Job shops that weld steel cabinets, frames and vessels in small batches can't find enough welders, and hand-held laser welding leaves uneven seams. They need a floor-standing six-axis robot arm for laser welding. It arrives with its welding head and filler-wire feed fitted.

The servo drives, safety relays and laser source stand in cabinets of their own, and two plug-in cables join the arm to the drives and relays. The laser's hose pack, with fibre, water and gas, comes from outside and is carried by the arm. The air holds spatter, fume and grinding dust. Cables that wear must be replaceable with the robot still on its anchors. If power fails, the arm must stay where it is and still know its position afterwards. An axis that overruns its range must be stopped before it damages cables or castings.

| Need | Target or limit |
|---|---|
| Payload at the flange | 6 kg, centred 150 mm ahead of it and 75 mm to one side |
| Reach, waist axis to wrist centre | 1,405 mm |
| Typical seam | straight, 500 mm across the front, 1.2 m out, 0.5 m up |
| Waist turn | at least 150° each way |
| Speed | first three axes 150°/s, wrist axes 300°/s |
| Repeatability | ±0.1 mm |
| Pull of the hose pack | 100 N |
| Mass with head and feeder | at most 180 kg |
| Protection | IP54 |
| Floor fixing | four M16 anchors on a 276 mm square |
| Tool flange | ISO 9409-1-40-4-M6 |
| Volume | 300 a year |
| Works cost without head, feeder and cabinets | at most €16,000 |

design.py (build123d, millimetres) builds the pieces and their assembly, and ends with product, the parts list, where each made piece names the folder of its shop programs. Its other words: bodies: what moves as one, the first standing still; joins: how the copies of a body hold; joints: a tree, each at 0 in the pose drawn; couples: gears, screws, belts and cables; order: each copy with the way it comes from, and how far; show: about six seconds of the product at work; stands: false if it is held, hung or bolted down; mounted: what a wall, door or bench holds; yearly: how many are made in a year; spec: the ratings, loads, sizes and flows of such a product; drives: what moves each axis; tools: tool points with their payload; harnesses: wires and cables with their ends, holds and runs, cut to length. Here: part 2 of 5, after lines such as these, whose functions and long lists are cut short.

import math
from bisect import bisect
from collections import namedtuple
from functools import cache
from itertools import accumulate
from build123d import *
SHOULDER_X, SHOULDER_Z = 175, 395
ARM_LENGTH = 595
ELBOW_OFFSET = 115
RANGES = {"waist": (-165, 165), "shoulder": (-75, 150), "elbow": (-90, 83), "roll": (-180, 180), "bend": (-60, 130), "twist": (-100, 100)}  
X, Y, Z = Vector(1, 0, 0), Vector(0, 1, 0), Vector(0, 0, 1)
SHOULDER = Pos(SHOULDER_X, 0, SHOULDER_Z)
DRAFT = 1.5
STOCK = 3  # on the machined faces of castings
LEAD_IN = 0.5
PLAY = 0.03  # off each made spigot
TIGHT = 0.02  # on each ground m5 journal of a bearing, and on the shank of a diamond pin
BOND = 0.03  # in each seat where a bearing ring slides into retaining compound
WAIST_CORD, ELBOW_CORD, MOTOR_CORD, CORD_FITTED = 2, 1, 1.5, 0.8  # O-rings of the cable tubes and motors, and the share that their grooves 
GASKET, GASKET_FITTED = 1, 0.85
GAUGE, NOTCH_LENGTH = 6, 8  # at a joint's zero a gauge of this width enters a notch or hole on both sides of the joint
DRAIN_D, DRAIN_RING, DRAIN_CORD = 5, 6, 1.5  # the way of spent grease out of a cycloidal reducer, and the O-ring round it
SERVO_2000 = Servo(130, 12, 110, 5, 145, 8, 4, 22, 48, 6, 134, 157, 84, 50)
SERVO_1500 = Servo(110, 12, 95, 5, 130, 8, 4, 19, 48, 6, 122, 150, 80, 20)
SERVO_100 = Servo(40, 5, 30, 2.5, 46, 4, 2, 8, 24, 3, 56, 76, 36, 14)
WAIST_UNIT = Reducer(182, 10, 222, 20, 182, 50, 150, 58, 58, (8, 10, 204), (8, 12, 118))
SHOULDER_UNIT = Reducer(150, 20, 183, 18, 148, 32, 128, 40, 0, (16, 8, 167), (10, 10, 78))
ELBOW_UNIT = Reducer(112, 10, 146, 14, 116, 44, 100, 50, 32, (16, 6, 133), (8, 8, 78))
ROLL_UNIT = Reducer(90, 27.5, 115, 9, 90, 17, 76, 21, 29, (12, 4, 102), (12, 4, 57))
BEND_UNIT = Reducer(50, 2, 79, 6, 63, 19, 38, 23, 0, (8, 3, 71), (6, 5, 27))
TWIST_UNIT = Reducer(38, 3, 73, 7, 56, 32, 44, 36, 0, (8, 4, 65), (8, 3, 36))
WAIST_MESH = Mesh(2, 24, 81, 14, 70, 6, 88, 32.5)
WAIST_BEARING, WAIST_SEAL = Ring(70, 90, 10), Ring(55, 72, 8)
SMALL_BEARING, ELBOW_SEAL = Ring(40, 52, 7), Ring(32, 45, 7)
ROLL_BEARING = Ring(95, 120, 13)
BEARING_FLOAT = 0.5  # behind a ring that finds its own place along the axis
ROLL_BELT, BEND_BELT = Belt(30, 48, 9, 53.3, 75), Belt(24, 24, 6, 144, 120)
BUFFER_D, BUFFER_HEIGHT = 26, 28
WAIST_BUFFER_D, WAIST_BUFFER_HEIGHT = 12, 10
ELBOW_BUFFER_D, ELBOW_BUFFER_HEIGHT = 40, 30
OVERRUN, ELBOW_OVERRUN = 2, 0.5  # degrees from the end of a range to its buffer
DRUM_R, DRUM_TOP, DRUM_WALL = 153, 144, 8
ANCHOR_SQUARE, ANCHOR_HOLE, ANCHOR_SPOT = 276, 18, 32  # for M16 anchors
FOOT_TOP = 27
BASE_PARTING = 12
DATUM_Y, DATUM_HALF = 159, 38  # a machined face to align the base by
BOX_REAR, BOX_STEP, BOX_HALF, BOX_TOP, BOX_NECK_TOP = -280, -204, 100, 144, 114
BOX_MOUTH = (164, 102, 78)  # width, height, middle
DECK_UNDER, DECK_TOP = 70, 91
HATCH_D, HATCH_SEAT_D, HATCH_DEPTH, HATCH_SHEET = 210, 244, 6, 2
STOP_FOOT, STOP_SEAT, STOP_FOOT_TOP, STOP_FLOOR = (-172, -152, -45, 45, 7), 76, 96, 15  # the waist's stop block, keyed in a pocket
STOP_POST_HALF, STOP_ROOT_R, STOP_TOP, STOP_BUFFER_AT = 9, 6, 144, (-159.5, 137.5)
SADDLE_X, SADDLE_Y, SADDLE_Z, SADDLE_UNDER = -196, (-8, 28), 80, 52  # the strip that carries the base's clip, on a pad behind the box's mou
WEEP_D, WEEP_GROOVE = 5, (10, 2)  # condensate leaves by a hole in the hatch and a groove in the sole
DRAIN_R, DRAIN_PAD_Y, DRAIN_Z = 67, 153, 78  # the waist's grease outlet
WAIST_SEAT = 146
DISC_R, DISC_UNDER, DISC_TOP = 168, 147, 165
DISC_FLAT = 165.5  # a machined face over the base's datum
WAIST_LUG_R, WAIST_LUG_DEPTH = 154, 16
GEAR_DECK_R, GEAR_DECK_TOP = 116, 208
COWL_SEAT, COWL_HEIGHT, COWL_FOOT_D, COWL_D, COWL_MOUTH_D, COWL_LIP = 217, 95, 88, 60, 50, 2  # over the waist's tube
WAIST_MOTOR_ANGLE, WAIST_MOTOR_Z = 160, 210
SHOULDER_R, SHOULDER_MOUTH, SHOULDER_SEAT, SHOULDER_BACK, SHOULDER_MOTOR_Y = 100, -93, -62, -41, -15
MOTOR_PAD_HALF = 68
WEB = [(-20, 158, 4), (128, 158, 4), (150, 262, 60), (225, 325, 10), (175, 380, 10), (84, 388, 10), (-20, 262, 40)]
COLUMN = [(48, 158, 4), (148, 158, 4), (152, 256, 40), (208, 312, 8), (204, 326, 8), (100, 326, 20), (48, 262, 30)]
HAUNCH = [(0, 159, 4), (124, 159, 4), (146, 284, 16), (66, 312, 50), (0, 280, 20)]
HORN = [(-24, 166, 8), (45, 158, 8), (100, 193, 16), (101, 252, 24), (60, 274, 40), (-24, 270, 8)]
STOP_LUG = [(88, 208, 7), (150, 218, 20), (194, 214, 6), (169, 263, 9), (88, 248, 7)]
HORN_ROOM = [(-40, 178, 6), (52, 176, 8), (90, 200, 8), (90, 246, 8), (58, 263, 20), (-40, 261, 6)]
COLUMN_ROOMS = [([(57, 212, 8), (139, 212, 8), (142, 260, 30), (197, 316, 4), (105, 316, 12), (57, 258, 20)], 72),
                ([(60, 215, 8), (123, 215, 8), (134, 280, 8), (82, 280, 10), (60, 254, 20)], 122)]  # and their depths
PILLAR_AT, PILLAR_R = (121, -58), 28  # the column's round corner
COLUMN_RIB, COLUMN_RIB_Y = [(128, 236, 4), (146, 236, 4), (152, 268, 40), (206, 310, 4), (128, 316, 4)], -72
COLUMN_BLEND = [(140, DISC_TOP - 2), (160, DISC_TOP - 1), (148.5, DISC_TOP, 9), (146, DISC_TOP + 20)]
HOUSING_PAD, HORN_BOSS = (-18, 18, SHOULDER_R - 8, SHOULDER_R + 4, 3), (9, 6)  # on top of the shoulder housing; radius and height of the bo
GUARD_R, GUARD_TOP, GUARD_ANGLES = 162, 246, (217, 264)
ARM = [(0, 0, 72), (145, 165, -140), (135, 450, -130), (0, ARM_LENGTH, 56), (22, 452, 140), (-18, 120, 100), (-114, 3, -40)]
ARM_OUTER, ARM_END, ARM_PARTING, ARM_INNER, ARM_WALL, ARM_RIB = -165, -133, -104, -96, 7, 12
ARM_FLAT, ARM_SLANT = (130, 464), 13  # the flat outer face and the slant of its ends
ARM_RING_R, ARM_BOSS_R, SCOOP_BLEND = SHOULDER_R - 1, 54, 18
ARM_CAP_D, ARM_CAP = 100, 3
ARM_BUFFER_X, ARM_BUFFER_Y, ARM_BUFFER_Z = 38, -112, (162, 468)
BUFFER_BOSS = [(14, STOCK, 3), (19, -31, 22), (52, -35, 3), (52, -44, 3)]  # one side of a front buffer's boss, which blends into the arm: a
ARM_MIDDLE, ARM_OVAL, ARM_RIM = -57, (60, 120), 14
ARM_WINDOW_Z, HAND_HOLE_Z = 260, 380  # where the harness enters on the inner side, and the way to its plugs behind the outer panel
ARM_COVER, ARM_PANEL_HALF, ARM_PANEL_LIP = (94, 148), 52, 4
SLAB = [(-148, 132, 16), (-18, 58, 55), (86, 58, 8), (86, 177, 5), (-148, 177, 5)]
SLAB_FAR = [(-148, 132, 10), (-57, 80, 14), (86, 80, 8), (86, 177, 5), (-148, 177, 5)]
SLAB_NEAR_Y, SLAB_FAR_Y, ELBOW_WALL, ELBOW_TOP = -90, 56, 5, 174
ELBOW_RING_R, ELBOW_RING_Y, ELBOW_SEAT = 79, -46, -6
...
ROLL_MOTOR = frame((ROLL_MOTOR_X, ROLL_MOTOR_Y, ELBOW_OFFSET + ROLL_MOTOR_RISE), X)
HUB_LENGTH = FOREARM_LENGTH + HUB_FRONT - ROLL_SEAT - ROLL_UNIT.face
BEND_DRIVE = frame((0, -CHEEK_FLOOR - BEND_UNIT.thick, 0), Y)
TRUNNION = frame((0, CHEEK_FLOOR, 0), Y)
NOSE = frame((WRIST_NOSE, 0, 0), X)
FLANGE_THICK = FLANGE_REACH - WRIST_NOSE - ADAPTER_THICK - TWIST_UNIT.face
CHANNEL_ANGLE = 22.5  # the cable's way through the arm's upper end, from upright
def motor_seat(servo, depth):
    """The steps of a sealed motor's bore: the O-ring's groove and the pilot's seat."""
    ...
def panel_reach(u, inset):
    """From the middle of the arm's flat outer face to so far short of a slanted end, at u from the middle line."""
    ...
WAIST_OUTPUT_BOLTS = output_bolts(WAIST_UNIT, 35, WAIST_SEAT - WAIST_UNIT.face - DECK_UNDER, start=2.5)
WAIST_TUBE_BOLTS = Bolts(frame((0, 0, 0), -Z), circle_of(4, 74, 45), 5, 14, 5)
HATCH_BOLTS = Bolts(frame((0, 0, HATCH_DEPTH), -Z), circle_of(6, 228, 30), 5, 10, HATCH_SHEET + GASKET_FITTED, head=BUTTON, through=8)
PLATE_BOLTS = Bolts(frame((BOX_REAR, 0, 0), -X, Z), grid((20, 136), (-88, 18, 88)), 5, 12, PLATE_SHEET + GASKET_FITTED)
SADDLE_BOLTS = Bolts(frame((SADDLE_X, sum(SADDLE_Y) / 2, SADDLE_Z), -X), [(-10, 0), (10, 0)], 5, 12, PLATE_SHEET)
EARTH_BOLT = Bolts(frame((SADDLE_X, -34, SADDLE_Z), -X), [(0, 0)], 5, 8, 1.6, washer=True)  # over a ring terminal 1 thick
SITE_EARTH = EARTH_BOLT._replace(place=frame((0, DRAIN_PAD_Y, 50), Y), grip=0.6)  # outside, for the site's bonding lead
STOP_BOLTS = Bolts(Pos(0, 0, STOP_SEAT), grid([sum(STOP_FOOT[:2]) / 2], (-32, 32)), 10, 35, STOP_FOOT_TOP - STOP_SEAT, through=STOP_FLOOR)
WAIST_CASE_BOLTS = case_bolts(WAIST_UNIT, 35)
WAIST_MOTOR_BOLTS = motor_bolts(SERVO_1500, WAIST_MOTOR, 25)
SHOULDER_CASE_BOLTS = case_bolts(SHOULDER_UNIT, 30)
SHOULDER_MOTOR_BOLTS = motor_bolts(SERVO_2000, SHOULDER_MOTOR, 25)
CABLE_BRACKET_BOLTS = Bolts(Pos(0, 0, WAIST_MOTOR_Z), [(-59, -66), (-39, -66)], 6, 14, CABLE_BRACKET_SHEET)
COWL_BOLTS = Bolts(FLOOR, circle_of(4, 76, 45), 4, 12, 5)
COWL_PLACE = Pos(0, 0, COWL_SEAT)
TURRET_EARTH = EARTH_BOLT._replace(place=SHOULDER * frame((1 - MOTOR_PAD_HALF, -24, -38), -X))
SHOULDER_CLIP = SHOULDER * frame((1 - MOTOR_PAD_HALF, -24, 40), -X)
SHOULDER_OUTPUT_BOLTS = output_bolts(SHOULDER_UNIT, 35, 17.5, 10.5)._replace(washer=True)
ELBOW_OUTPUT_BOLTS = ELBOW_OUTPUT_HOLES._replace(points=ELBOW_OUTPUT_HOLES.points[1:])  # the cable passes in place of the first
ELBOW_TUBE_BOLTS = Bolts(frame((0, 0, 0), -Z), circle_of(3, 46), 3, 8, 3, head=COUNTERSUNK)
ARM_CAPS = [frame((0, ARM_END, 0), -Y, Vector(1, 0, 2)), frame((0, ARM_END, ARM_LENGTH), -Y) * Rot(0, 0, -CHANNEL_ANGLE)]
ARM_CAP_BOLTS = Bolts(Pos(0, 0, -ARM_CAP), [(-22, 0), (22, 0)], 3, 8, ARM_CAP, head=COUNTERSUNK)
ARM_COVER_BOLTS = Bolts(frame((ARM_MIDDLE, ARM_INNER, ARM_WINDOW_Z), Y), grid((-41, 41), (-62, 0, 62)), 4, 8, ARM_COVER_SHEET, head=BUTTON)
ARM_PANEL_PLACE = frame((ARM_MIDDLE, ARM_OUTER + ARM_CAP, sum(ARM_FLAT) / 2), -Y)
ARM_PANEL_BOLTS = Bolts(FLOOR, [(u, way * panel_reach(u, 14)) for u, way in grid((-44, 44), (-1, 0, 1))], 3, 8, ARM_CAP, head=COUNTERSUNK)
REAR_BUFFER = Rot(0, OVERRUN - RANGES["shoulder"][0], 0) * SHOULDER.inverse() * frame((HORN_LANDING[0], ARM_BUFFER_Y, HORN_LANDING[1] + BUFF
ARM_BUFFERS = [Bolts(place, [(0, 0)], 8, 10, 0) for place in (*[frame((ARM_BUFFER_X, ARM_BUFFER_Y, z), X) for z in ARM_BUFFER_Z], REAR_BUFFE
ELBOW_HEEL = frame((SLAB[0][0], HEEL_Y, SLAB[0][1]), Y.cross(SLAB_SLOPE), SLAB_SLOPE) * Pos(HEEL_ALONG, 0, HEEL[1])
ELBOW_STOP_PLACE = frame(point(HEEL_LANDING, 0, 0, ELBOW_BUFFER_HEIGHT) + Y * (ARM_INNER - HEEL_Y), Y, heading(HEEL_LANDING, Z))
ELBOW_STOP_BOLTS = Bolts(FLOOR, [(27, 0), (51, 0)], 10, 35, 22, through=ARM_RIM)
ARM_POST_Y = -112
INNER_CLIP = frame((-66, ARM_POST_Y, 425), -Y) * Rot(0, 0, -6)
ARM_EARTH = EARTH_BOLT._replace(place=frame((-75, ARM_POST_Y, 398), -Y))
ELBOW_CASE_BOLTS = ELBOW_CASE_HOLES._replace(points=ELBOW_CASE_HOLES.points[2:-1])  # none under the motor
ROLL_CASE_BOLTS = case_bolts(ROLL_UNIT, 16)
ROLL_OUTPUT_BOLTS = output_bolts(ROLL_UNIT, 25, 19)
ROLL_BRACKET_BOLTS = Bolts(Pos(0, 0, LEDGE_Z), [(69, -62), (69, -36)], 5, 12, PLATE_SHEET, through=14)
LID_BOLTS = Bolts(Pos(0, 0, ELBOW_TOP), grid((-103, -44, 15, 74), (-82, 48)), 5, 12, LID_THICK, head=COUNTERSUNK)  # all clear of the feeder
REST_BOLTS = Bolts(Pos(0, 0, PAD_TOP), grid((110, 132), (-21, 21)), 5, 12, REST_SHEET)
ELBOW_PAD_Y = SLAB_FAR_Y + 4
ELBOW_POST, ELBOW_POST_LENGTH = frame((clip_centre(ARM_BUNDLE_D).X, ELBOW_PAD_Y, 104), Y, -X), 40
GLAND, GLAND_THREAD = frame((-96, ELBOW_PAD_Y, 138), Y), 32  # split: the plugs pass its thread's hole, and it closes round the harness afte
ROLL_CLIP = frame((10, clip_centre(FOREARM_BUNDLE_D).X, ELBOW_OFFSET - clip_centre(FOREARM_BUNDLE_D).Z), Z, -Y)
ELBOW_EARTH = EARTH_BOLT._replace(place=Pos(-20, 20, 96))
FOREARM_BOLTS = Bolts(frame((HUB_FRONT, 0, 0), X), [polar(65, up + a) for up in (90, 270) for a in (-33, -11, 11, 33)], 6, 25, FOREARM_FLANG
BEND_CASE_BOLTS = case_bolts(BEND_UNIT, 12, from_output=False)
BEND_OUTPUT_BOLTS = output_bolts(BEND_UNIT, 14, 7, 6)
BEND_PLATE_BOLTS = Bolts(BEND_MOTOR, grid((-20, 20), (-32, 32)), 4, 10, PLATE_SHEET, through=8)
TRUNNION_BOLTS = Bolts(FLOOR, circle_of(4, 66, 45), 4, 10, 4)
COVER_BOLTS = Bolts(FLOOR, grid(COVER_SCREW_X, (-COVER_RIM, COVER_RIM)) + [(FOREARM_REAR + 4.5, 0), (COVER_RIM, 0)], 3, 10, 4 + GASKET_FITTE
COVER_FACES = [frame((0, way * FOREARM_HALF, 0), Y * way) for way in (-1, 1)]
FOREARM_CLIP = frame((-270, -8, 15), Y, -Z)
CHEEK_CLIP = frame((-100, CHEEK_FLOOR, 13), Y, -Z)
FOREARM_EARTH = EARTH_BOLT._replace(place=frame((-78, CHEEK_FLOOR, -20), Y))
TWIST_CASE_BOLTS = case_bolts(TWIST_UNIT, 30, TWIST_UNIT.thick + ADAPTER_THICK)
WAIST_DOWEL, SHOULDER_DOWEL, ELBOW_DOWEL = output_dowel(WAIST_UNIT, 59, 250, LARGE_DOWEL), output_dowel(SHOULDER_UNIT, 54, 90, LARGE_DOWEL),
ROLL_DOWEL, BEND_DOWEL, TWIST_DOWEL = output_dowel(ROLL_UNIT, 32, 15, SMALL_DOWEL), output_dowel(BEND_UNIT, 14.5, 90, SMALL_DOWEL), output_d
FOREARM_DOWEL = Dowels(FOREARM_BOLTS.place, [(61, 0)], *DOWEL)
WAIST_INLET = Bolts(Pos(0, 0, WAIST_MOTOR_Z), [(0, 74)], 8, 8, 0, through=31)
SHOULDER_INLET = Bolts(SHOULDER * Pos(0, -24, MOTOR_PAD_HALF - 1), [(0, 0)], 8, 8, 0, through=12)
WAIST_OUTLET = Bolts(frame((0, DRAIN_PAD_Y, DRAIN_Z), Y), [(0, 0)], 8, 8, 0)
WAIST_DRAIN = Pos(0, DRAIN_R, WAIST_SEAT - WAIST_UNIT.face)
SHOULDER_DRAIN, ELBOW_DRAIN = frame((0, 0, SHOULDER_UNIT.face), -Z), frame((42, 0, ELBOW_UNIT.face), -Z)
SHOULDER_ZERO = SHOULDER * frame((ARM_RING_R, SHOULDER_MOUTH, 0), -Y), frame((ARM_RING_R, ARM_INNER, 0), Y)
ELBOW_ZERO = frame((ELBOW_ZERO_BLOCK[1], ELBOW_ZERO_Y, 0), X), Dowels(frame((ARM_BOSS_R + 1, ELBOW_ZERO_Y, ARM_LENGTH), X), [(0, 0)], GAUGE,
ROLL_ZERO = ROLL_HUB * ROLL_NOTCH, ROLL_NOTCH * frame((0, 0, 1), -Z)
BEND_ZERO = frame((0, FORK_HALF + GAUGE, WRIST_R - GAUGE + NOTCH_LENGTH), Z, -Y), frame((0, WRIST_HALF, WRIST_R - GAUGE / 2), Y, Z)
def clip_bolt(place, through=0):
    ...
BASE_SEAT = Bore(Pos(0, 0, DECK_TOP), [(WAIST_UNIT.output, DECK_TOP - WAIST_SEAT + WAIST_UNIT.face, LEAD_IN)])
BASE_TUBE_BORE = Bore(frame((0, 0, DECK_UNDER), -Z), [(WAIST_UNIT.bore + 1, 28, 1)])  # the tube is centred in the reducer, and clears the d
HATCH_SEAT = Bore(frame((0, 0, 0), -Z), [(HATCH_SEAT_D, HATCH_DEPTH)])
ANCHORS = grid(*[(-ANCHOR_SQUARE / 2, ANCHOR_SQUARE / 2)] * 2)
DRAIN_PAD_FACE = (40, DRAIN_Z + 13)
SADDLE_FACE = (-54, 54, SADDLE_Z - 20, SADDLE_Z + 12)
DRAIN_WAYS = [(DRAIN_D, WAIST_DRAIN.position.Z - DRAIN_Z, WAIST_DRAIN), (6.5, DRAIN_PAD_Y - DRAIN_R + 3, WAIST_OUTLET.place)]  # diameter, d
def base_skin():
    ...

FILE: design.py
@cache
def base_room():
    """Under the deck and in the connector box."""
    wide, high, middle = BOX_MOUTH
    with BuildPart() as room:
        add(spun([(0, -30), (HATCH_D / 2 - 1, -30), (HATCH_D / 2, BASE_PARTING), (HATCH_D / 2, 14), (DRUM_R - DRUM_WALL, 14, 6), (DRUM_R - DRUM_WALL - 2, DECK_UNDER + 3, 6),
                  (73, DECK_UNDER + 3, 3), (72, DECK_UNDER - STOCK), (25, DECK_UNDER - STOCK), (24, 115), (0, 115)]))
        add(pad(Plane.YZ.offset(BOX_REAR + 14), rectangle(-88, 88, 20, DECK_UNDER, 8), 176))
        add(pad(Plane.YZ.offset(BOX_REAR + 14), rectangle(-86, 86, 30, BOX_NECK_TOP - 8, 8), 76))
        add(pad(Plane.YZ.offset(BOX_REAR + 14), rectangle(-90, 90, 40, BOX_TOP - 8, 8), 56))
        add(pad(Plane.YZ.offset(BOX_REAR + 20), rectangle(-wide / 2, wide / 2, middle - high / 2, middle + high / 2, 5), -50))
        under = STOP_SEAT - STOP_FLOOR  # one boss carries the stop block above it, and saddle and earth screw on its face
        add(pad(side(SADDLE_FACE[1] - 2), outline([(SADDLE_X - 2, under, 3), (-146, under, 6), (-136, DECK_UNDER + 8), (-146, SADDLE_Z + 11), (SADDLE_X - 2, SADDLE_Z + 11, 3)]), 2 * SADDLE_FACE[1] - 4), mode=Mode.SUBTRACT)
        add(pad(Plane.YZ.offset(-9), outline([(70, DECK_TOP), (70, DECK_UNDER - 2), (134, DECK_UNDER - 2, 6), (134, 40, 4), (DRUM_R, 40), (DRUM_R, DECK_TOP)]), 18), mode=Mode.SUBTRACT)  # a rib round both
    return room.part


def make_base():
    with BuildPart() as base:
        add(base_skin())
        add(base_room(), mode=Mode.SUBTRACT)
        add(pad(Plane.XY, rectangle(BOX_REAR, 300, -300, 300), 300), mode=Mode.INTERSECT)
        add([rod(2 * DRUM_R + 4, DRUM_TOP, DRUM_TOP + 9), rod(176, DECK_TOP, DECK_TOP + 9), rod(150, DECK_UNDER - 9, DECK_UNDER), pad(Plane.YZ.offset(SADDLE_X), rectangle(*SADDLE_FACE), -9)], mode=Mode.SUBTRACT)
        add(pad(Plane.XY, rectangle(-DRUM_R - 9, -HATCH_D / 2, -WEEP_GROOVE[0] / 2, WEEP_GROOVE[0] / 2), WEEP_GROOVE[1]), mode=Mode.SUBTRACT)
        add([pad(Plane.XY.offset(STOP_SEAT), rectangle(*STOP_FOOT), STOP_TOP), pad(Plane.XY, rectangle(-DATUM_HALF - 2, DATUM_HALF + 2, DATUM_Y, 180), 30)], mode=Mode.SUBTRACT)
        add(pad(side(DRAIN_PAD_Y), rectangle(-20, 20, *DRAIN_PAD_FACE), -9), mode=Mode.SUBTRACT)
        add([bore.solid() for bore in (BASE_SEAT, BASE_TUBE_BORE, HATCH_SEAT, drain_seat(WAIST_DRAIN))], mode=Mode.SUBTRACT)
        add([drilled(*way) for way in DRAIN_WAYS] + WAIST_DOWEL.moved(WAIST_DRIVE).mate().slotted(), mode=Mode.SUBTRACT)
        with Locations(*[(x, y, FOOT_TOP + 2) for x, y in ANCHORS]):
            CounterBoreHole(ANCHOR_HOLE / 2, ANCHOR_SPOT / 2, 2)
        add(WAIST_OUTPUT_BOLTS.moved(WAIST_DRIVE).clear(), mode=Mode.SUBTRACT)
        for bolts in (WAIST_TUBE_BOLTS.moved(Pos(0, 0, DECK_UNDER)), HATCH_BOLTS, PLATE_BOLTS, SADDLE_BOLTS, EARTH_BOLT, SITE_EARTH, WAIST_OUTLET, STOP_BOLTS):
            add(bolts.tapped(), mode=Mode.SUBTRACT)
    return base.part


# ================================================================ turret
WAIST_BORE = Bore(frame((0, 0, WAIST_SEAT), -Z), [(WAIST_UNIT.pilot, 11, 1), (172, 33), (WAIST_BEARING.outside + BOND, 44, LEAD_IN), (84, 45), (WAIST_SEAL.outside, 54, LEAD_IN), (COWL_D, 78)])
WAIST_MOTOR_BORE = Bore(Pos(WAIST_MOTOR.position), [*motor_seat(SERVO_1500, 7), (58, 50)])
SHOULDER_BORE = Bore(frame((SHOULDER_X, SHOULDER_MOUTH, SHOULDER_Z), -Y), [(SHOULDER_UNIT.flange + 3, SHOULDER_SEAT - SHOULDER_MOUTH), (SHOULDER_UNIT.pilot, 52, 1)])
SHOULDER_MOTOR_BORE = Bore(frame(SHOULDER_MOTOR.position, Y), motor_seat(SERVO_2000, 27))
SHOULDER_SEATS = [SHOULDER_INLET.place, SHOULDER_CLIP, TURRET_EARTH.place]
HORN_Y = -150
ACCESSORY_HOLES = [Bolts(frame((0, HORN_Y - boss, 0), -Y), [at], 8, 10, 0, through=10 + boss) for at, boss in (((-10, 250), HORN_BOSS[1]), ((30, 250), 0))]  # for a hose holder; not for lifting


def waist_lug(stock=0):
    """Just past the waist's range its flanks lie flat on the stop block's buffers, and cover them."""
    cos, sin = polar(1, 180 - RANGES["waist"][1] - OVERRUN)
    flank = [(r, (r * sin - STOP_POST_HALF - WAIST_BUFFER_HEIGHT + stock) / cos, 0.5 + stock) for r in (DISC_R - 0.5 + stock, WAIST_LUG_R - stock)]
    return outline(flank + [(u, -v, r) for u, v, r in flank[::-1]])


@cache
def turret_skin():
    motor = Plane(Rot(0, 0, WAIST_MOTOR_ANGLE) * Pos(centres(WAIST_MESH), 0, DISC_TOP - 5))
    with BuildPart() as skin:
        # disc and gear deck
        add(spun([(0, WAIST_SEAT - STOCK), (114, WAIST_SEAT - STOCK), (116, 155, 3), (150, 155, 3), (152, DISC_UNDER - STOCK), (DISC_R, DISC_UNDER - STOCK), (DISC_R - 1, DISC_TOP, 5),
                  (GEAR_DECK_R, DISC_TOP, 10), (GEAR_DECK_R - 2, GEAR_DECK_TOP, 12), (0, GEAR_DECK_TOP)], Rot(0, 0, 100)))
        add(pad(Plane.XY.offset(DISC_UNDER - STOCK), waist_lug(2), STOCK - WAIST_LUG_DEPTH, DRAFT))
        add(pad(Plane.XY.offset(GEAR_DECK_TOP - 1), disc(COWL_FOOT_D / 2 + 0.5), COWL_SEAT + STOCK - GEAR_DECK_TOP + 1, DRAFT))
        add(pad(motor, rectangle(-57, 57, -57, 57, 16), WAIST_MOTOR_Z + STOCK - DISC_TOP + 5, 1))
        for face in (rectangle(-70, -27, -77, -42, 5), disc(11, *WAIST_INLET.points[0])):
            add(pad(Plane.XY.offset(GEAR_DECK_TOP - 4), face, WAIST_MOTOR_Z + STOCK - GEAR_DECK_TOP + 4, 3))
        add(pad(Plane.XY.offset(DISC_TOP - 1), disc(8, *polar(152, 58)), 18, 5, 2))  # zero mark
        # shoulder housing on its web and column
        add(spun([(0, SHOULDER_MOUTH - STOCK), (SHOULDER_R - 1, SHOULDER_MOUTH - STOCK), (SHOULDER_R, SHOULDER_BACK, 8), (80, SHOULDER_BACK + 7, 6), (0, SHOULDER_BACK + 7)], frame(SHOULDER.position, Y, Z)))
        add(pad(side(SHOULDER_BACK), rectangle(-MOTOR_PAD_HALF, MOTOR_PAD_HALF, -MOTOR_PAD_HALF - 7, MOTOR_PAD_HALF, 14), SHOULDER_BACK - SHOULDER_MOTOR_Y - STOCK, 1).moved(SHOULDER))
        add(pad(side(-58), outline(WEB), 18, DRAFT, 3))
        add([pad(side(-64), outline(COLUMN), -100, 1, 2), pad(side(-66), outline(HAUNCH), 26, DRAFT, 3)])
        add(spun([(0, DISC_TOP - 4), (PILLAR_R + 5, DISC_TOP - 4), (PILLAR_R, DISC_TOP + 4, 12), (PILLAR_R - 1, 322), (0, 322)], Pos(PILLAR_AT) * Rot(0, 0, 150)))
        add([pad(side(COLUMN_RIB_Y), outline(COLUMN_RIB), 14, DRAFT, 3), pad(side(SHOULDER_BACK - 12), rectangle(*HOUSING_PAD), 34, DRAFT, 1.5).moved(SHOULDER)])
        add(pad(side(-50), outline(COLUMN_BLEND), -82))
        # the horn with the shoulder's stop, and the guard behind it
        add(pad(side(-70), outline(HORN), -70 - HORN_Y, 1, 5) - pad(side(-93), outline(HORN_ROOM), -103 - HORN_Y, 1, 4))
        add(pad(side(HORN_Y + 4), disc(HORN_BOSS[0], *ACCESSORY_HOLES[0].points[0]), HORN_BOSS[1] + 4, 3, 1.5))
        add(pad(side(-98), outline(STOP_LUG), 30, DRAFT, 5))
        add(pad(side(-98), outline(STOP_LUG), -3, DRAFT, 2.5))
        with BuildSketch(Plane.XZ.rotated((0, 0, GUARD_ANGLES[0]))):
            add(outline([(GUARD_R - 11, DISC_TOP - 2), (GUARD_R, DISC_TOP - 2), (GUARD_R - 1.5, GUARD_TOP, 3), (GUARD_R - 9.5, GUARD_TOP, 3)]))
        revolve(axis=Axis.Z, revolution_arc=GUARD_ANGLES[1] - GUARD_ANGLES[0])
        add(pad(side(-92), outline([(-112, 160, 3), (-112, 258, 4), (-160, 258, 4), (-160, 174, 6), (-132, 160, 3)]), 9, DRAFT, 2))
        add([pad(side(40), outline(room), depth, 1, 2) for room, depth in COLUMN_ROOMS], mode=Mode.SUBTRACT)
    return skin.part


def make_turret():
    with BuildPart() as turret:
        add(turret_skin())
        swept = rod(2 * DISC_R + 8, DISC_UNDER - WAIST_LUG_DEPTH - 1, DISC_UNDER, bore=2 * WAIST_LUG_R - 10)  # the rim is faced where it passes over the stop block
        add([swept - pad(Plane.XY.offset(DISC_UNDER), waist_lug(), -WAIST_LUG_DEPTH - 1), rod(COWL_FOOT_D + 2, 0, STOCK + 1, COWL_PLACE)], mode=Mode.SUBTRACT)
        add([rod(236, 0, 9, WAIST_BORE.place), pad(side(DISC_FLAT), rectangle(-50, 50, 0, DISC_TOP), -9), rod(2 * SHOULDER_R + 4, 0, 9, SHOULDER_BORE.place), pad(Plane(SHOULDER_MOTOR_BORE.place), shoulder_motor_seat(), 9)], mode=Mode.SUBTRACT)
        add([pad(side(SHOULDER_BACK + 8), wrapped([(p.X, p.Z, 10) for p in seat_cut(seat)]), -30) for seat in SHOULDER_SEATS], mode=Mode.SUBTRACT)
        add([pad(Plane.XY.offset(WAIST_MOTOR_Z), face, STOCK + 1) for face in (*turret_pads(), disc(13, *WAIST_INLET.points[0]))], mode=Mode.SUBTRACT)
        for bore in (WAIST_BORE, WAIST_MOTOR_BORE, SHOULDER_BORE, SHOULDER_MOTOR_BORE):
            add(bore.solid(), mode=Mode.SUBTRACT)
        for bolts in (WAIST_CASE_BOLTS.moved(WAIST_DRIVE), WAIST_MOTOR_BOLTS, SHOULDER_CASE_BOLTS.moved(SHOULDER_DRIVE), SHOULDER_MOTOR_BOLTS, CABLE_BRACKET_BOLTS, COWL_BOLTS.moved(COWL_PLACE), WAIST_INLET, TURRET_EARTH, SHOULDER_INLET, clip_bolt(SHOULDER_CLIP), *ACCESSORY_HOLES):
            add(bolts.tapped(), mode=Mode.SUBTRACT)
        add(zero_notch(SHOULDER_ZERO[0]), mode=Mode.SUBTRACT)
    return turret.part


def shoulder_motor_seat():
    return rectangle(-MOTOR_PAD_HALF - 6, MOTOR_PAD_HALF + 6, -MOTOR_PAD_HALF - 6, MOTOR_PAD_HALF - 0.5, 11)


def seat_cut(seat):
    """The ends of the cut that makes the seat of a grease plug, clip or earth screw."""
    out = heading(seat, Z)
    return [seat.position + out * 10 + out.cross(Y) * along for along in (-8, 8)]


def turret_pads():
    """What is faced on the gear deck: the seats of the motor and the cable bracket."""
    return [rectangle(-60, 60, -60, 60, 16).moved(Rot(0, 0, WAIST_MOTOR_ANGLE) * Pos(centres(WAIST_MESH), 0)), rectangle(-73, -24, -80, -39, 11)]


# ================================================================ lower arm
ARM_SHOULDER_SEAT = Bore(frame((0, ARM_INNER, 0), Y), [(SHOULDER_UNIT.output, ARM_INNER - SHOULDER_SEAT + SHOULDER_UNIT.face, 1)])
ARM_BOSS_Y = ELBOW_SEAT - ELBOW_UNIT.face + 4
ARM_ELBOW_SEAT = Bore(frame((0, ARM_BOSS_Y, ARM_LENGTH), Y), [(ELBOW_UNIT.output, 4, LEAD_IN), (57, 7.5)])  # its second step clears the tube's flange
ARM_CAP_SEATS = [Bore(place, [(ARM_CAP_D + 0.6, ARM_CAP)]) for place in ARM_CAPS]
ARM_DRIVES = [SHOULDER.inverse() * SHOULDER_DRIVE, Pos(0, 0, ARM_LENGTH) * ELBOW_DRIVE]
ARM_BOLTS = [bolts.moved(drive) for bolts, drive in zip((SHOULDER_OUTPUT_BOLTS, ELBOW_OUTPUT_BOLTS), ARM_DRIVES)]
ARM_DOWELS = [dowel.moved(drive).mate() for dowel, drive in zip((SHOULDER_DOWEL, ELBOW_DOWEL), ARM_DRIVES)]
ARM_DRAINS = [drive * drain for drain, drive in zip((SHOULDER_DRAIN, ELBOW_DRAIN), ARM_DRIVES)]
ARM_DRAIN_WAYS = [(DRAIN_D, bolts.grip + bolts.sunk - 10, drain) for bolts, drain in zip(ARM_BOLTS, ARM_DRAINS)]
ARM_OUTLETS = [Bolts(drain * frame((0, 0, -bolts.grip - bolts.sunk), -Z), [(0, 0)], 8, 8, 0) for bolts, drain in zip(ARM_BOLTS, ARM_DRAINS)]  # under the caps
# At each end of the flat outer face: z points along the arm to the joint.
ARM_ENDS = [Pos(ARM_MIDDLE, 0, ARM_FLAT[0]) * Rot(0, 180 - ARM_SLANT, 0), Pos(ARM_MIDDLE, 0, ARM_FLAT[1]) * Rot(0, ARM_SLANT, 0)]


def arm_oval(z):
    wide, high = ARM_OVAL
    return slot(ARM_MIDDLE, z, wide, high - wide, True)


def arm_cover_outline(margin=0):
    u, v = (size / 2 + margin for size in ARM_COVER)
    return rectangle(ARM_MIDDLE - u, ARM_MIDDLE + u, ARM_WINDOW_Z - v, ARM_WINDOW_Z + v, 12)


def panel_outline(play=0.0):
    half = ARM_PANEL_HALF + play
    return outline([(u, way * panel_reach(u, ARM_PANEL_LIP - play), 7 + play) for u, way, _ in box_corners(-half, half, -1, 1)])


def arm_post(r):
    """Under the hand hole, for a clip and an earth screw."""
    return wrapped([(place.position.X, place.position.Z, r) for place in (INNER_CLIP, ARM_EARTH.place)])


def oval_rim(z, face, way):
    """The thick wall round an oval, from flank to flank; it runs out in a ramp at each end."""
    flat, top = ARM_OVAL[1] / 2 + ARM_RIM, face + way * ARM_RIM
    return pad(Plane.YZ.offset(-150), outline([(face, z - flat - 3 * ARM_RIM), (top, z - flat, 20), (top, z + flat, 20), (face, z + flat + 3 * ARM_RIM)]), 200)


def beyond(end, start):
    return pad(Plane(end).offset(start), rectangle(-200, 200, -200, 200), 300)

@cache
def arm_skin():
    with BuildPart() as skin:
        add(pad(side(ARM_PARTING), wrapped(ARM), ARM_PARTING - ARM_OUTER + 2, DRAFT))
        for end in ARM_ENDS:  # the flanks run out toward the joints
            ramp = outline([(ARM_OUTER - 9, -300), (ARM_OUTER, -300), (ARM_OUTER, 14, 90), (ARM_END - 2, 132, 120), (ARM_END - 2, 260), (ARM_OUTER - 9, 260)])
            add(pad(Plane.YZ.offset(-200), ramp, 400).moved(end), mode=Mode.SUBTRACT)
        flanks = [face for face in skin.faces() if abs(face.normal_at().Y) < 0.1]
        fillet([edge for face in flanks for edge in face.edges() if edge.bounding_box().max.Y < ARM_END], 6)
        for end in ARM_ENDS:  # scoops between the flanks
            scoop = (pad(side(ARM_OUTER - 2), wrapped(ARM, ARM_RIB - 1), ARM_OUTER - 2 - ARM_END, 2) & beyond(end * Pos(0, ARM_OUTER) * Rot(2, 0, 0), 0)).solid()
            wall = scoop.faces().sort_by(Axis(end.position, heading(end, Z)))[0]
            scoop = scoop.fillet(SCOOP_BLEND + 2, [edge for edge in wall.edges() if edge.bounding_box().size.Y > 20])
            scoop = scoop.fillet(SCOOP_BLEND, [edge for edge in scoop.edges() if edge.bounding_box().min.Y > ARM_END - 0.1])
            add(scoop, mode=Mode.SUBTRACT)
        add(pad(side(ARM_PARTING), wrapped(ARM), ARM_PARTING - ARM_INNER + 1, DRAFT, 4))
        add(spun([(0, ARM_INNER + STOCK), (ARM_RING_R - 0.5, ARM_INNER + STOCK), (ARM_RING_R, ARM_PARTING), (ARM_RING_R - 0.5, -114, 4), (0, -114)], frame((0, 0, 0), Y, -Z)))
        add(pad(side(ARM_PARTING), disc(ARM_BOSS_R + 1, 0, ARM_LENGTH), ARM_PARTING - ARM_BOSS_Y - STOCK, 1))
        add(pad(side(ARM_INNER - 2), arm_cover_outline(2), -4, 3))
        add(pad(Plane(ELBOW_STOP_PLACE).offset(-2), rectangle(-2, ELBOW_STOP[0] + 2, -ELBOW_STOP[1] / 2 - 2, ELBOW_STOP[1] / 2 + 2, 4), 4, 3))
        for buffer in ARM_BUFFERS:
            flank = [(14, STOCK, 3), (24, -42, 3)] if buffer.place is REAR_BUFFER else BUFFER_BOSS
            corners = [(point(buffer.place, 0, way * v, w), r) for way in (-1, 1) for v, w, r in flank[::way]]
            for reach in (23, -8):
                add(pad(side(ARM_PARTING), outline([(p.X, p.Z, r) for p, r in corners]), reach, DRAFT, 2))
    return skin.part


@cache
def arm_room():
    """The hollow, its two ovals, and the cable's bend into the elbow axis."""
    with BuildPart() as room:
        add(pad(side(ARM_INNER - 7), wrapped(ARM, ARM_WALL), ARM_INNER - ARM_OUTER - 2 * ARM_WALL - ARM_CAP, DRAFT, 5))
        for end in ARM_ENDS:
            add(beyond(end, -ARM_WALL) & pad(side(ARM_END + ARM_WALL), rectangle(-300, 300, -200, 800), 60), mode=Mode.SUBTRACT)
        add([pad(side(0), disc(r, 0, z), 200) for r, z in ((76, 0), (58, ARM_LENGTH))], mode=Mode.SUBTRACT)
        add([oval_rim(ARM_WINDOW_Z, ARM_INNER, -1), oval_rim(HAND_HOLE_Z, ARM_OUTER + ARM_CAP, 1)], mode=Mode.SUBTRACT)
        add([pad(side(y), arm_oval(z), reach, DRAFT) for y, z, reach in ((ARM_INNER - ARM_RIM - 1, ARM_WINDOW_Z, -45), (ARM_OUTER + ARM_CAP + ARM_RIM + 1, HAND_HOLE_Z, 45))])
        bend = outline([(-70, ARM_END + ARM_WALL + 0.5), (14, ARM_END + ARM_WALL + 0.5, 55), (14, ARM_BOSS_Y), (-16, ARM_BOSS_Y), (-16, ARM_INNER - 7.5, 36), (-70, ARM_INNER - 7.5)])
        add(pad(Plane.XY.offset(-14), bend, 28).moved(Pos(0, 0, ARM_LENGTH) * Rot(0, CHANNEL_ANGLE - 90, 0)))
        add(pad(side(ARM_BOSS_Y - 6), disc(21.5, 0, ARM_LENGTH), -35, DRAFT))
        add(pad(side(ARM_INNER - 5), arm_post(9), ARM_INNER - 3 - ARM_POST_Y, 3), mode=Mode.SUBTRACT)
        add(pad(Plane(ELBOW_STOP_PLACE), wrapped([(u, v, 15) for u, v in ELBOW_STOP_BOLTS.points]), -ARM_RIM, 3), mode=Mode.SUBTRACT)
        boss = point(REAR_BUFFER, 0, 0, -10)
        add(pad(side(ARM_INNER), disc(11, boss.X, boss.Z), 40), mode=Mode.SUBTRACT)
    return room.part


def make_lower_arm():
    with BuildPart() as arm:
        add(arm_skin())
        add(arm_room(), mode=Mode.SUBTRACT)
        add([pad(side(ARM_INNER), rectangle(-150, 150, -100, 490), -9), rod(120, 0, 9, ARM_ELBOW_SEAT.place), pad(Plane(ARM_PANEL_PLACE), panel_outline(0.3), 9)], mode=Mode.SUBTRACT)
        add(pad(side(ARM_POST_Y), arm_post(10), 9), mode=Mode.SUBTRACT)
        add([zero_notch(SHOULDER_ZERO[1]), *[rod(48, 0, 9, buffer.place) for buffer in ARM_BUFFERS]], mode=Mode.SUBTRACT)
        add([ARM_SHOULDER_SEAT.solid(), ARM_ELBOW_SEAT.solid(), *[seat.solid(above=20) for seat in ARM_CAP_SEATS]], mode=Mode.SUBTRACT)
        for bolts in ARM_BOLTS:
            add(bolts.clear(), mode=Mode.SUBTRACT)
        for dowels in ARM_DOWELS:
            add(dowels.slotted(), mode=Mode.SUBTRACT)
        add(ELBOW_ZERO[1].reamed_in_jig(), mode=Mode.SUBTRACT)
        add([drain_seat(drain).solid() for drain in ARM_DRAINS] + [drilled(*way) for way in ARM_DRAIN_WAYS], mode=Mode.SUBTRACT)
        for bolts in (ARM_COVER_BOLTS, ARM_PANEL_BOLTS.moved(ARM_PANEL_PLACE), clip_bolt(INNER_CLIP), ELBOW_STOP_BOLTS.moved(ELBOW_STOP_PLACE),
                      *ARM_BUFFERS, *ARM_OUTLETS, ARM_EARTH, *[ARM_CAP_BOLTS.moved(place) for place in ARM_CAPS]):
            add(bolts.tapped(), mode=Mode.SUBTRACT)
    return arm.part


# ================================================================ elbow housing
ELBOW_BORE = Bore(frame((0, 0, 0), Y), [(ELBOW_UNIT.flange, ELBOW_UNIT.thick - ELBOW_SEAT, LEAD_IN), (ELBOW_UNIT.body + 2, 52)])
ROLL_BORE = Bore(frame((BARREL_FRONT, 0, ELBOW_OFFSET), X), [(ROLL_BEARING.outside - TIGHT, ROLL_BEARING.width + BEARING_FLOAT, LEAD_IN), (ROLL_UNIT.flange + 1, BARREL_FRONT - ROLL_SEAT), (ROLL_UNIT.pilot, 68, LEAD_IN)])
LEDGE = (52, 79, -77, -17)
ELBOW_LANDING = Rot(0, -RANGES["elbow"][1] - ELBOW_OVERRUN, 0) * Pos(0, 0, -ARM_LENGTH) * ARM_BUFFERS[1].place * Pos(0, 0, BUFFER_HEIGHT)  # the buffer's tip as it meets the lug


def elbow_lug():
    (half, high), draft_loss = ELBOW_LUG, -ARM_BUFFER_Y * math.tan(math.radians(1))
    return outline([(p.X, p.Z, 5) for p in (point(ELBOW_LANDING, 0, v + 2, w) for v, w, _ in box_corners(-half - draft_loss, half + draft_loss, -draft_loss, high))])


@cache
def elbow_skin():
    low, high = ELBOW_OFFSET - BARREL_R, ELBOW_OFFSET + BARREL_R
    with BuildPart() as skin:
        add(pad(side(0), outline(SLAB), -SLAB_NEAR_Y, 1, 3))
        add(pad(side(0), outline(SLAB_FAR), -SLAB_FAR_Y, 1, 3))
        add(Solid.make_loft([section(80, 56, 176, SLAB_NEAR_Y + 1, SLAB_FAR_Y - 1, 6), section(BARREL_FRONT + STOCK, low - 1, high + 1, -BARREL_R, BARREL_R + 1, 2)], ruled=True))
        add(pad(side(0), wrapped([(0, 0, ELBOW_RING_R), (108, 58, 12), (60, 74, 12)]), -ELBOW_RING_Y, 1, 4))
        add(pad(side(0), disc(ELBOW_RING_R - 0.5), -STOCK, 3))
        heel = [point(ELBOW_HEEL, way * (HEEL[0] / 2 + flare), 0, w) for way, flare, w in ((-1, 6, -2 * HEEL[1]), (-1, 0, 1), (1, 0, 1), (1, 6, -2 * HEEL[1]))]
        add(pad(side(0), outline([(p.X, p.Z, 3) for p in heel]), ELBOW_BUFFER_D / 2 - HEEL_Y, 1, 1))
        add(pad(side(0), elbow_lug(), BUFFER_D / 2 - ARM_BUFFER_Y, 1, 2))
        add(pad(side(ELBOW_RING_Y + 2), rectangle(*ELBOW_ZERO_BLOCK, 3), 27, 1, 2))
        add(pad(side(0), rectangle(36, 62, -70, -44, 3), 22, DRAFT, 2))  # a boss low on the ring
        add(pad(side(0), rectangle(70, 92, 63, 86, 4), -34, 1, 3))  # round the roll reducer's pilot
        for reach in (PAD_HALF, -PAD_HALF):
            add(pad(side(0), rectangle(*PAD_X, 160, PAD_TOP + STOCK, 3), reach, DRAFT, 1.5))
        for place, r in ((GLAND, 24), (ELBOW_POST, 10)):
            add(pad(side(SLAB_FAR_Y - 1), disc(r, place.position.X, place.position.Z), SLAB_FAR_Y - ELBOW_PAD_Y - 3, 3))
    return skin.part


@cache
def elbow_room():
    """Round the roll motor and its belt, open under the lid."""
    near, far = SLAB_NEAR_Y + ELBOW_WALL, SLAB_FAR_Y - ELBOW_WALL - 1
    with BuildPart() as room:
        add(pad(side(far), outline([(-141, 136, 5), (-55, 87, 8), (79, 87, 5), (79, 150.5, 3), (60.5, 150.5, 3), (60.5, 159, 3), (-141, 159, 5)]), far - near))
        add(pad(side(-48), outline([(-70, 96, 3), (-16, 66, 8), (78, 66, 5), (78, 96, 3)]), -48 - near - 0.5))
        add(pad(Plane.XY.offset(150), outline(LID_OPENING), 60))
        add(rod(ROLL_UNIT.pilot - 2 * STOCK, -72, 40, ROLL_BORE.place))
        add(rod(54, 20, 34, ROLL_MOTOR))
        add(rod(18, -18, 0, ELBOW_POST), mode=Mode.SUBTRACT)
        for post in (ROLL_CLIP.position, ELBOW_EARTH.place.position):
            add(pad(Plane.XY.offset(85), disc(9, post.X, post.Y), post.Z + 2 - 85, 3), mode=Mode.SUBTRACT)
    return room.part


def make_elbow_housing():
    with BuildPart() as housing:
        add(elbow_skin())
        add(elbow_room(), mode=Mode.SUBTRACT)
        add([pad(Plane.XY.offset(ELBOW_TOP), rectangle(-160, PAD_X[0] - 4, -100, 100), 30), pad(Plane.XY.offset(PAD_TOP), rectangle(PAD_X[0] - 3, 160, -50, 50), 9)], mode=Mode.SUBTRACT)
        add(pad(Plane.XY.offset(LEDGE_Z), rectangle(*LEDGE, 6), 20), mode=Mode.SUBTRACT)
        add([rod(170, 0, 9, ROLL_BORE.place), rod(2 * ELBOW_RING_R, 0, 9, ELBOW_BORE.place), rod(52, 0, 9, GLAND), rod(24, 0, 9, ELBOW_POST)], mode=Mode.SUBTRACT)
        add([ELBOW_BORE.solid(), ROLL_BORE.solid(), rod(GLAND_THREAD, -11, 1, GLAND)], mode=Mode.SUBTRACT)
        add([rod(22, 0, 9, ROLL_CLIP), rod(22, 0, 9, ELBOW_EARTH.place), rod(GAUGE, -18, 1, ELBOW_ZERO[0]), zero_notch(ROLL_ZERO[0])], mode=Mode.SUBTRACT)
        for bolts in (ELBOW_CASE_BOLTS.moved(ELBOW_DRIVE), ROLL_CASE_BOLTS.moved(ROLL_DRIVE), ROLL_BRACKET_BOLTS, LID_BOLTS, REST_BOLTS, clip_bolt(ELBOW_POST), clip_bolt(ROLL_CLIP), ELBOW_EARTH):
            add(bolts.tapped(), mode=Mode.SUBTRACT)
    return housing.part


# ================================================================ forearm
BEND_BORE = Bore(frame((0, -CHEEK_FLOOR, 0), -Y), [(BEND_UNIT.body, CHEEK_FLOOR - FORK_HALF + 1, LEAD_IN)])
TRUNNION_BORE = Bore(TRUNNION, [(SMALL_BEARING.outside + 2, CHEEK_FLOOR - FORK_HALF + 1, LEAD_IN)])
FOREARM_SEAT = Bore(frame((HUB_FRONT, 0, 0), -X), [(FOREARM_PILOT, 4, LEAD_IN)])


def forearm_outline(inset=0):
    r, rear = FOREARM_R - inset, FOREARM_REAR + inset
    return wrapped([(0, 0, r), (rear + 22 - inset, FOREARM_R - 22, 22 - inset), (rear + 22 - inset, 22 - FOREARM_R, 22 - inset)])


@cache
def forearm_skin():
    with BuildPart() as skin:
        for way in (1, -1):
            add(pad(side(0), forearm_outline(-1.2), way * (FOREARM_HALF + 2), 1))
        for x, wide, flank, high, crown in NECK:
            half = [(0, -high - 1), (crown, -high, 8), (wide, -flank, 5), (wide, flank, 5), (crown, high, 8)]
            with BuildSketch(Plane.YZ.offset(x)):
                add(outline(half + [(-y, -z, *r) for y, z, *r in half]))
        loft(ruled=True)
        flange = outline([(HUB_FRONT - STOCK - 1, 0), (HUB_FRONT - 2, -80), (HUB_FRONT + FOREARM_FLANGE + 1, -80), (HUB_FRONT + FOREARM_FLANGE + 3, 0), (HUB_FRONT + FOREARM_FLANGE + 1, 80), (HUB_FRONT - 2, 80)])
        add(pad(Plane.XY.offset(-80), flange, 160) & rod(2 * BARREL_R, -20, 30, FOREARM_BOLTS.place))
        for way in (1, -1):  # between the screws, the flange blends into the neck
            add(pad(side(0), outline(NECK_BLEND + [(x, -z, r) for x, z, r in NECK_BLEND[::-1]]), way * 80, DRAFT) & spun(NECK_BLEND_ROUND, FOREARM_BOLTS.place))
        for way in (1, -1):
            add(pad(side(way * (FOREARM_HALF + 3)), forearm_outline(CHEEK_RIM + 2), way * (FOREARM_HALF + 1 - CHEEK_FLOOR), 3, 2), mode=Mode.SUBTRACT)
    return skin.part


@cache
def forearm_room():
    """The hollow with its windows and the way through the neck."""
    inner, high, rear = CHEEK_FLOOR - 8, FOREARM_R - 5, FOREARM_REAR + 9
    with BuildPart() as room:
        add(pad(Plane.YZ.offset(rear), rectangle(-inner, inner, -high, high, 6), FORK_ROOT - FOREARM_REAR - 15))
        add(pad(side(CHEEK_FLOOR), rectangle(rear, 0, -high, high, FOREARM_ROOM_CORNER), 2 * CHEEK_FLOOR), mode=Mode.INTERSECT)
        add(pad(side(30), rectangle(FOREARM_REAR + 18, -112, -36, 36, 12), -60, DRAFT))
        add(pad(side(-30), rectangle(-BEND_BELT.centres - 34, -BEND_BELT.centres + 28, -25, 25, 6), 60, DRAFT))
        for x, wide, high in ((HUB_FRONT - 40, 36, 30), (HUB_FRONT + 4, 36, 30), (-400, 56, 33), (-378, 56, 33), (FOREARM_REAR + 10, 40, 33)):
            with BuildSketch(Plane.YZ.offset(x)):
                RectangleRounded(2 * wide, 2 * high, 24)
        loft(ruled=True)
        post = FOREARM_CLIP.position
        add(pad(side(-inner - 1), disc(10, post.X, post.Z), -inner - post.Y - 3, 3), mode=Mode.SUBTRACT)
    return room.part


def fork_gap(reach=70):
    return pad(Plane.XY.offset(-reach), rectangle(FORK_ROOT, reach, -FORK_HALF, FORK_HALF, 8), 2 * reach)


def flange_lands():
    """Where the forearm's flange is faced under its screws."""
    return [pad(Plane.YZ.offset(HUB_FRONT + FOREARM_FLANGE), rectangle(-70, 70, *sorted((way * 48.5, way * 80))), 5) for way in (1, -1)]


def make_forearm():
    with BuildPart() as forearm:
        add(forearm_skin())
        add([forearm_room(), fork_gap()], mode=Mode.SUBTRACT)
        for way in (1, -1):
            add(pad(side(way * FOREARM_HALF), forearm_outline(-4), -way * 9), mode=Mode.SUBTRACT)
            add(pad(side(way * CHEEK_FLOOR), forearm_outline(CHEEK_RIM), -way * 20), mode=Mode.SUBTRACT)
        add([rod(160, 0, 9, FOREARM_SEAT.place), rod(24, 0, 9, FOREARM_CLIP), *flange_lands()], mode=Mode.SUBTRACT)
        add([bore.solid() for bore in (BEND_BORE, TRUNNION_BORE, FOREARM_SEAT)], mode=Mode.SUBTRACT)
        add([*FOREARM_BOLTS.clear(), *FOREARM_DOWEL.mate().reamed(), zero_notch(BEND_ZERO[0])], mode=Mode.SUBTRACT)
        for bolts in (BEND_CASE_BOLTS.moved(BEND_DRIVE), BEND_PLATE_BOLTS, TRUNNION_BOLTS.moved(TRUNNION), clip_bolt(CHEEK_CLIP, 8), clip_bolt(FOREARM_CLIP), FOREARM_EARTH, *[COVER_BOLTS.moved(face) for face in COVER_FACES]):
            add(bolts.tapped(), mode=Mode.SUBTRACT)
    return forearm.part


# Levels of a cover's bevelled crown and of the room under it: height and inset.
COVER_CROWN = [(-2, 0), (COVER_LIP, 0.3), (COVER_LIP + 5, 2), (COVER_HEIGHT - 2, COVER_BEVEL - 4), (COVER_HEIGHT, COVER_BEVEL + 2)]
COVER_ROOM = [(-2, CHEEK_RIM), (COVER_LIP + 5, CHEEK_RIM + 0.6), (COVER_HEIGHT - COVER_WALL - 1.5, COVER_BEVEL - 0.5), (COVER_HEIGHT - COVER_WALL, COVER_BEVEL + 3.5)]
COVER_HOLES, COVER_NOTCH = COVER_BOLTS.moved(Pos(0, 0, -GASKET_FITTED)), 6
COVER_NOTCHES = [place * Rot(0, 0, math.copysign(90, v) if v else 180 * (u < 0)) for place, (u, v) in zip(COVER_HOLES.places(COVER_HOLES.grip), COVER_HOLES.points)]  # x points outward


def cover_dome(levels):
    with BuildPart() as dome:
        for z, inset in levels:
            with BuildSketch(Plane.XY.offset(z)):
                add(forearm_outline(inset))
        loft(ruled=True)
    return dome.part


def cover_bosses():
    """They carry the wall round each screw's notch, on the inside."""
    foot = COVER_ROOM[0][0]
    return [pad(Plane.XY.offset(foot), disc(COVER_NOTCH / 2 + COVER_WALL, u, v), COVER_HEIGHT - foot, -DRAFT) for u, v in COVER_HOLES.points]


def make_forearm_cover():
    with BuildPart() as cover:
        add(cover_dome(COVER_CROWN))
        add(cover_dome(COVER_ROOM) - cover_bosses(), mode=Mode.SUBTRACT)
        split(bisect_by=Plane.XY)
        add([pad(Plane(notch), slot(5, 0, COVER_NOTCH, 10), COVER_HEIGHT) for notch in COVER_NOTCHES], mode=Mode.SUBTRACT)
        add(COVER_HOLES.clear(), mode=Mode.SUBTRACT)
    return cover.part


# ================================================================ wrist body
WRIST_POCKET = 23  # half the motor's pocket
WRIST_SEAT = Bore(frame((0, -WRIST_HALF, 0), -Y), [(BEND_UNIT.output, 2, 0.3)])
WRIST_BEARING_BORE = Bore(frame((0, WRIST_HALF, 0), Y), [(SMALL_BEARING.outside + BOND, SMALL_BEARING.width + BEARING_FLOAT, LEAD_IN), (48, 20)])
WRIST_NOSE_BORE = Bore(NOSE, [(57, 3, 0.3)])


@cache
def wrist_skin():
    with BuildPart() as skin:
        for way in (1, -1):
            add(pad(side(0), disc(WRIST_R), way * (WRIST_HALF + 2), DRAFT, 5))
            add(pad(side(0), rectangle(WRIST_TAIL, 0, -29, 29, 8), way * 29, DRAFT, 5))
        add(rod(2 * WRIST_NOSE_R, -30, STOCK + 2, NOSE) & pad(Plane.XY.offset(-50), outline([(0, -50), (WRIST_NOSE + 2, -50), (WRIST_NOSE + 4, 0), (WRIST_NOSE + 2, 50), (0, 50)]), 100))
    return skin.part


def wrist_room():
    """The motor's pocket, with a groove for its leads, clear of the nose's threads."""
    half = WRIST_POCKET
    return pad(Plane.YZ.offset(WRIST_TAIL + 6), outline([(-half, -half, 6), (half, -half, 6), (half, -9, 2), (27, -6.5, 2), (27, 6.5, 2), (half, 9, 2), (half, half, 6), (-half, half, 6)]), 130) - pad(Plane.YZ.offset(-12), rectangle(half, 40, -20, 20), -60)


def make_wrist_body():
    with BuildPart() as wrist:
        add(wrist_skin())
        add(wrist_room(), mode=Mode.SUBTRACT)
        for bore in (WRIST_SEAT, WRIST_BEARING_BORE, WRIST_NOSE_BORE):
            add([rod(120, 0, 9, bore.place), bore.solid()], mode=Mode.SUBTRACT)
        add(BEND_OUTPUT_BOLTS._replace(sunk=12).moved(BEND_DRIVE).clear(), mode=Mode.SUBTRACT)
        add([*TWIST_CASE_BOLTS.moved(NOSE).tapped(), *BEND_DOWEL.moved(BEND_DRIVE).mate().slotted(), zero_notch(BEND_ZERO[1])], mode=Mode.SUBTRACT)
    return wrist.part


# ================================================================ turned pieces; profiles are (radius, z), outside first
def broken(profile, size=LEAD_IN):
    """The profile with a chamfer on each outer square corner."""
    out = []
    for before, at, after in zip(*[[Vector(*p) for p in profile[k:] + profile[:k]] for k in (-1, 0, 1)]):
        a, b = (at - before).normalized(), (after - at).normalized()
        roomy = min((at - before).length, (after - at).length) > 2.4 * size
        out += [at - a * size, at + b * size] if a.cross(b).Z > 0.999 and at.X > 0 and roomy else [at]
    return [(round(p.X, 4), round(p.Y, 4)) for p in out]


def spigot(d):
    return (d - PLAY) / 2


def guard_tube(d, bore, length, flange, thick, collar=None):
    """A flanged tube that keeps the cables from the gears; collar: diameter and length of a thicker root."""
    root = [(spigot(collar[0]), 0), (spigot(collar[0]), collar[1]), (spigot(d), collar[1] + 4)] if collar else [(spigot(d), 0)]
    return broken([(bore / 2 + 2, -thick), (flange / 2, -thick), (flange / 2, 0), *root, (spigot(d), length - 2), (d / 2 - 0.6, length), (bore / 2 + 0.6, length), (bore / 2, length - 1.5), (bore / 2, 3 - thick)])


def groove(d, cord, z):
    """For an O-ring on a shaft: its floor's diameter and its two flanks."""
    return d - 2 * CORD_FITTED * cord, z - 0.7 * cord, z + 0.7 * cord


def wheel_profile(mesh, bearing, tube):
    tip, seat, bore = mesh.module * (mesh.wheel + 2) / 2, mesh.width + 4, tube / 2 + 1
    return broken([(bore + 4, 0), (tip, 0), (tip, mesh.width), (mesh.hub / 2 + 2, mesh.width), (mesh.hub / 2 + 2, seat), ((mesh.hub + TIGHT) / 2, seat), ((mesh.hub + TIGHT) / 2, seat + bearing.width),
                   (bore, seat + bearing.width), (bore, 3), (bore + 4, 3)])


def pinion_profile(mesh, servo):
    tip, hub, wide = mesh.module * (mesh.pinion + 2) / 2, servo.shaft / 2 + 6, mesh.width + 2
    return broken([(servo.shaft / 2, 0), (tip, 0), (tip, wide), (hub, wide), (hub, wide + PINION_HUB), (servo.shaft / 2, wide + PINION_HUB)])


def keyway_reach(servo):
    return servo.shaft / 2 + servo.key / 2 - 0.2  # DIN 6885


PINION_HUB = 11
WAIST_TUBE = guard_tube(WAIST_SEAL.bore, 49, GEAR_DECK_TOP + 4 - DECK_UNDER, 86, 5, (WAIST_UNIT.bore, 32))
ELBOW_TUBE = guard_tube(ELBOW_SEAL.bore, 28, ELBOW_UNIT.face + GEAR_CASE_TOP + 2, 56, ELBOW_TUBE_BOLTS.grip)
TUBE_RING_Z = 26  # in the bore of the reducer's carrier
WAIST_GROOVE, ELBOW_GROOVE = groove(WAIST_UNIT.bore, WAIST_CORD, TUBE_RING_Z), groove(ELBOW_UNIT.bore, ELBOW_CORD, TUBE_RING_Z)
COWL_PROFILE = broken([(COWL_D / 2 - 3, -3), (spigot(COWL_D), -3), (spigot(COWL_D), 0), (COWL_FOOT_D / 2, 0), (COWL_FOOT_D / 2, COWL_BOLTS.grip), (COWL_D / 2, COWL_BOLTS.grip), (COWL_D / 2, COWL_HEIGHT),
                       (COWL_MOUTH_D / 2, COWL_HEIGHT), (COWL_MOUTH_D / 2, COWL_HEIGHT - COWL_LIP), (COWL_D / 2 - 3, COWL_HEIGHT - COWL_LIP)])
ROLL_SLEEVE_D = 27
ROLL_SLEEVE = guard_tube(ROLL_SLEEVE_D, 22, 96, 47, 3)
# The bearing is pressed onto the hub, up to a shoulder. Its outer ring has a light, dry N7 fit: with 1 kN the jacking screws draw it with the hub, and lay the reducer's screws bare.
HUB_PROFILE = broken([(ROLL_UNIT.output / 2, -3), ((ROLL_BEARING.bore + TIGHT) / 2, -3), ((ROLL_BEARING.bore + TIGHT) / 2, ROLL_BEARING.width), (50.5, ROLL_BEARING.width), (50.5, ROLL_BEARING.width + 1),
                      (BARREL_R, ROLL_BEARING.width + 1), (BARREL_R, HUB_LENGTH), (spigot(FOREARM_PILOT), HUB_LENGTH), (spigot(FOREARM_PILOT), HUB_LENGTH + 3.5), (44, HUB_LENGTH + 3.5),
                      (44, ROLL_OUTPUT_BOLTS.grip), (ROLL_SLEEVE_D / 2, ROLL_OUTPUT_BOLTS.grip), (ROLL_SLEEVE_D / 2, 0), (ROLL_UNIT.output / 2, 0)])
TRUNNION_SHOULDER = WRIST_HALF - CHEEK_FLOOR
TRUNNION_PROFILE = broken([(16, TRUNNION_SHOULDER - SMALL_BEARING.width), ((SMALL_BEARING.bore + TIGHT) / 2, TRUNNION_SHOULDER - SMALL_BEARING.width), ((SMALL_BEARING.bore + TIGHT) / 2, TRUNNION_SHOULDER), (21.5, TRUNNION_SHOULDER),
                           (21.5, -10), (spigot(SMALL_BEARING.outside + 2), -10), (spigot(SMALL_BEARING.outside + 2), 0), (38, 0), (38, 4), (23, 4), (16, -5)])
# An O-ring round the motor's pilot and one round the reducer's close the twist's grease room.
(MOTOR_GROOVE_D, GROOVE_DEPTH), (TWIST_GROOVE_D, _) = motor_seat(SERVO_100, 0)[0], motor_seat(TWIST_UNIT, 0)[0]
ADAPTER_PROFILE = broken([(MOTOR_GROOVE_D / 2, -ADAPTER_SPIGOT), (spigot(57), -ADAPTER_SPIGOT), (spigot(57), 0), (WRIST_NOSE_R, 0), (WRIST_NOSE_R, ADAPTER_THICK),
                          (TWIST_GROOVE_D / 2, ADAPTER_THICK), (TWIST_GROOVE_D / 2, ADAPTER_THICK - GROOVE_DEPTH), (TWIST_UNIT.pilot / 2, ADAPTER_THICK - GROOVE_DEPTH), (TWIST_UNIT.pilot / 2, ADAPTER_THICK - 3.5),
                          (SERVO_100.pilot / 2, ADAPTER_THICK - 3.5), (SERVO_100.pilot / 2, GROOVE_DEPTH - ADAPTER_SPIGOT), (MOTOR_GROOVE_D / 2, GROOVE_DEPTH - ADAPTER_SPIGOT)], 0.3)

FLANGE_PROFILE = broken([(TWIST_UNIT.output / 2, -3), (28, -3), (28, FLANGE_THICK - 7), (spigot(TOOL_PILOT), FLANGE_THICK - 7), (spigot(TOOL_PILOT), FLANGE_THICK),
                         (TOOL_RECESS / 2, FLANGE_THICK), (TOOL_RECESS / 2, FLANGE_THICK - 6), (9, FLANGE_THICK - 6), (9, 0), (TWIST_UNIT.output / 2, 0)])
LOCATING_RING = broken([(9, -5.5), (spigot(TOOL_RECESS), -5.5), (spigot(TOOL_RECESS), 4), (9, 4)])
TUBE_THREAD, NOZZLE_THREAD = (20, 1.5, 12), (14, 1, 9)  # diameter, pitch, length
NOZZLE_TUBE = broken([(6.5, HEAD_NOSE - 12), (10, HEAD_NOSE - 12), (10, HEAD_NOSE), (16, HEAD_NOSE), (16, HEAD_NOSE + 14), (14, HEAD_NOSE + 16), (14, HEAD_NOSE + 29), (NOZZLE_TUBE_D / 2, HEAD_NOSE + 33),
                      (NOZZLE_TUBE_D / 2, -NOZZLE_LENGTH), (6.5, -NOZZLE_LENGTH)], 1)
NOZZLE = broken([(4.5, -NOZZLE_LENGTH - 9), (7, -NOZZLE_LENGTH - 9), (7, -NOZZLE_LENGTH), (10, -NOZZLE_LENGTH), (10, 10 - NOZZLE_LENGTH), (3.5, 0), (2, 0), (2, -14.6), (4.5, -15.5)], 0.7)
TUBE_RELIEF, NOZZLE_RELIEF = (17.7, HEAD_NOSE - 3, HEAD_NOSE), (12.4, -NOZZLE_LENGTH - 2, -NOZZLE_LENGTH)


def turned(profile, cuts=()):
    with BuildPart() as piece:
        with BuildSketch(Plane.XZ):
            add(outline(profile))
        revolve(axis=Axis.Z)
        if cuts:
            add(list(cuts), mode=Mode.SUBTRACT)
    return piece.part
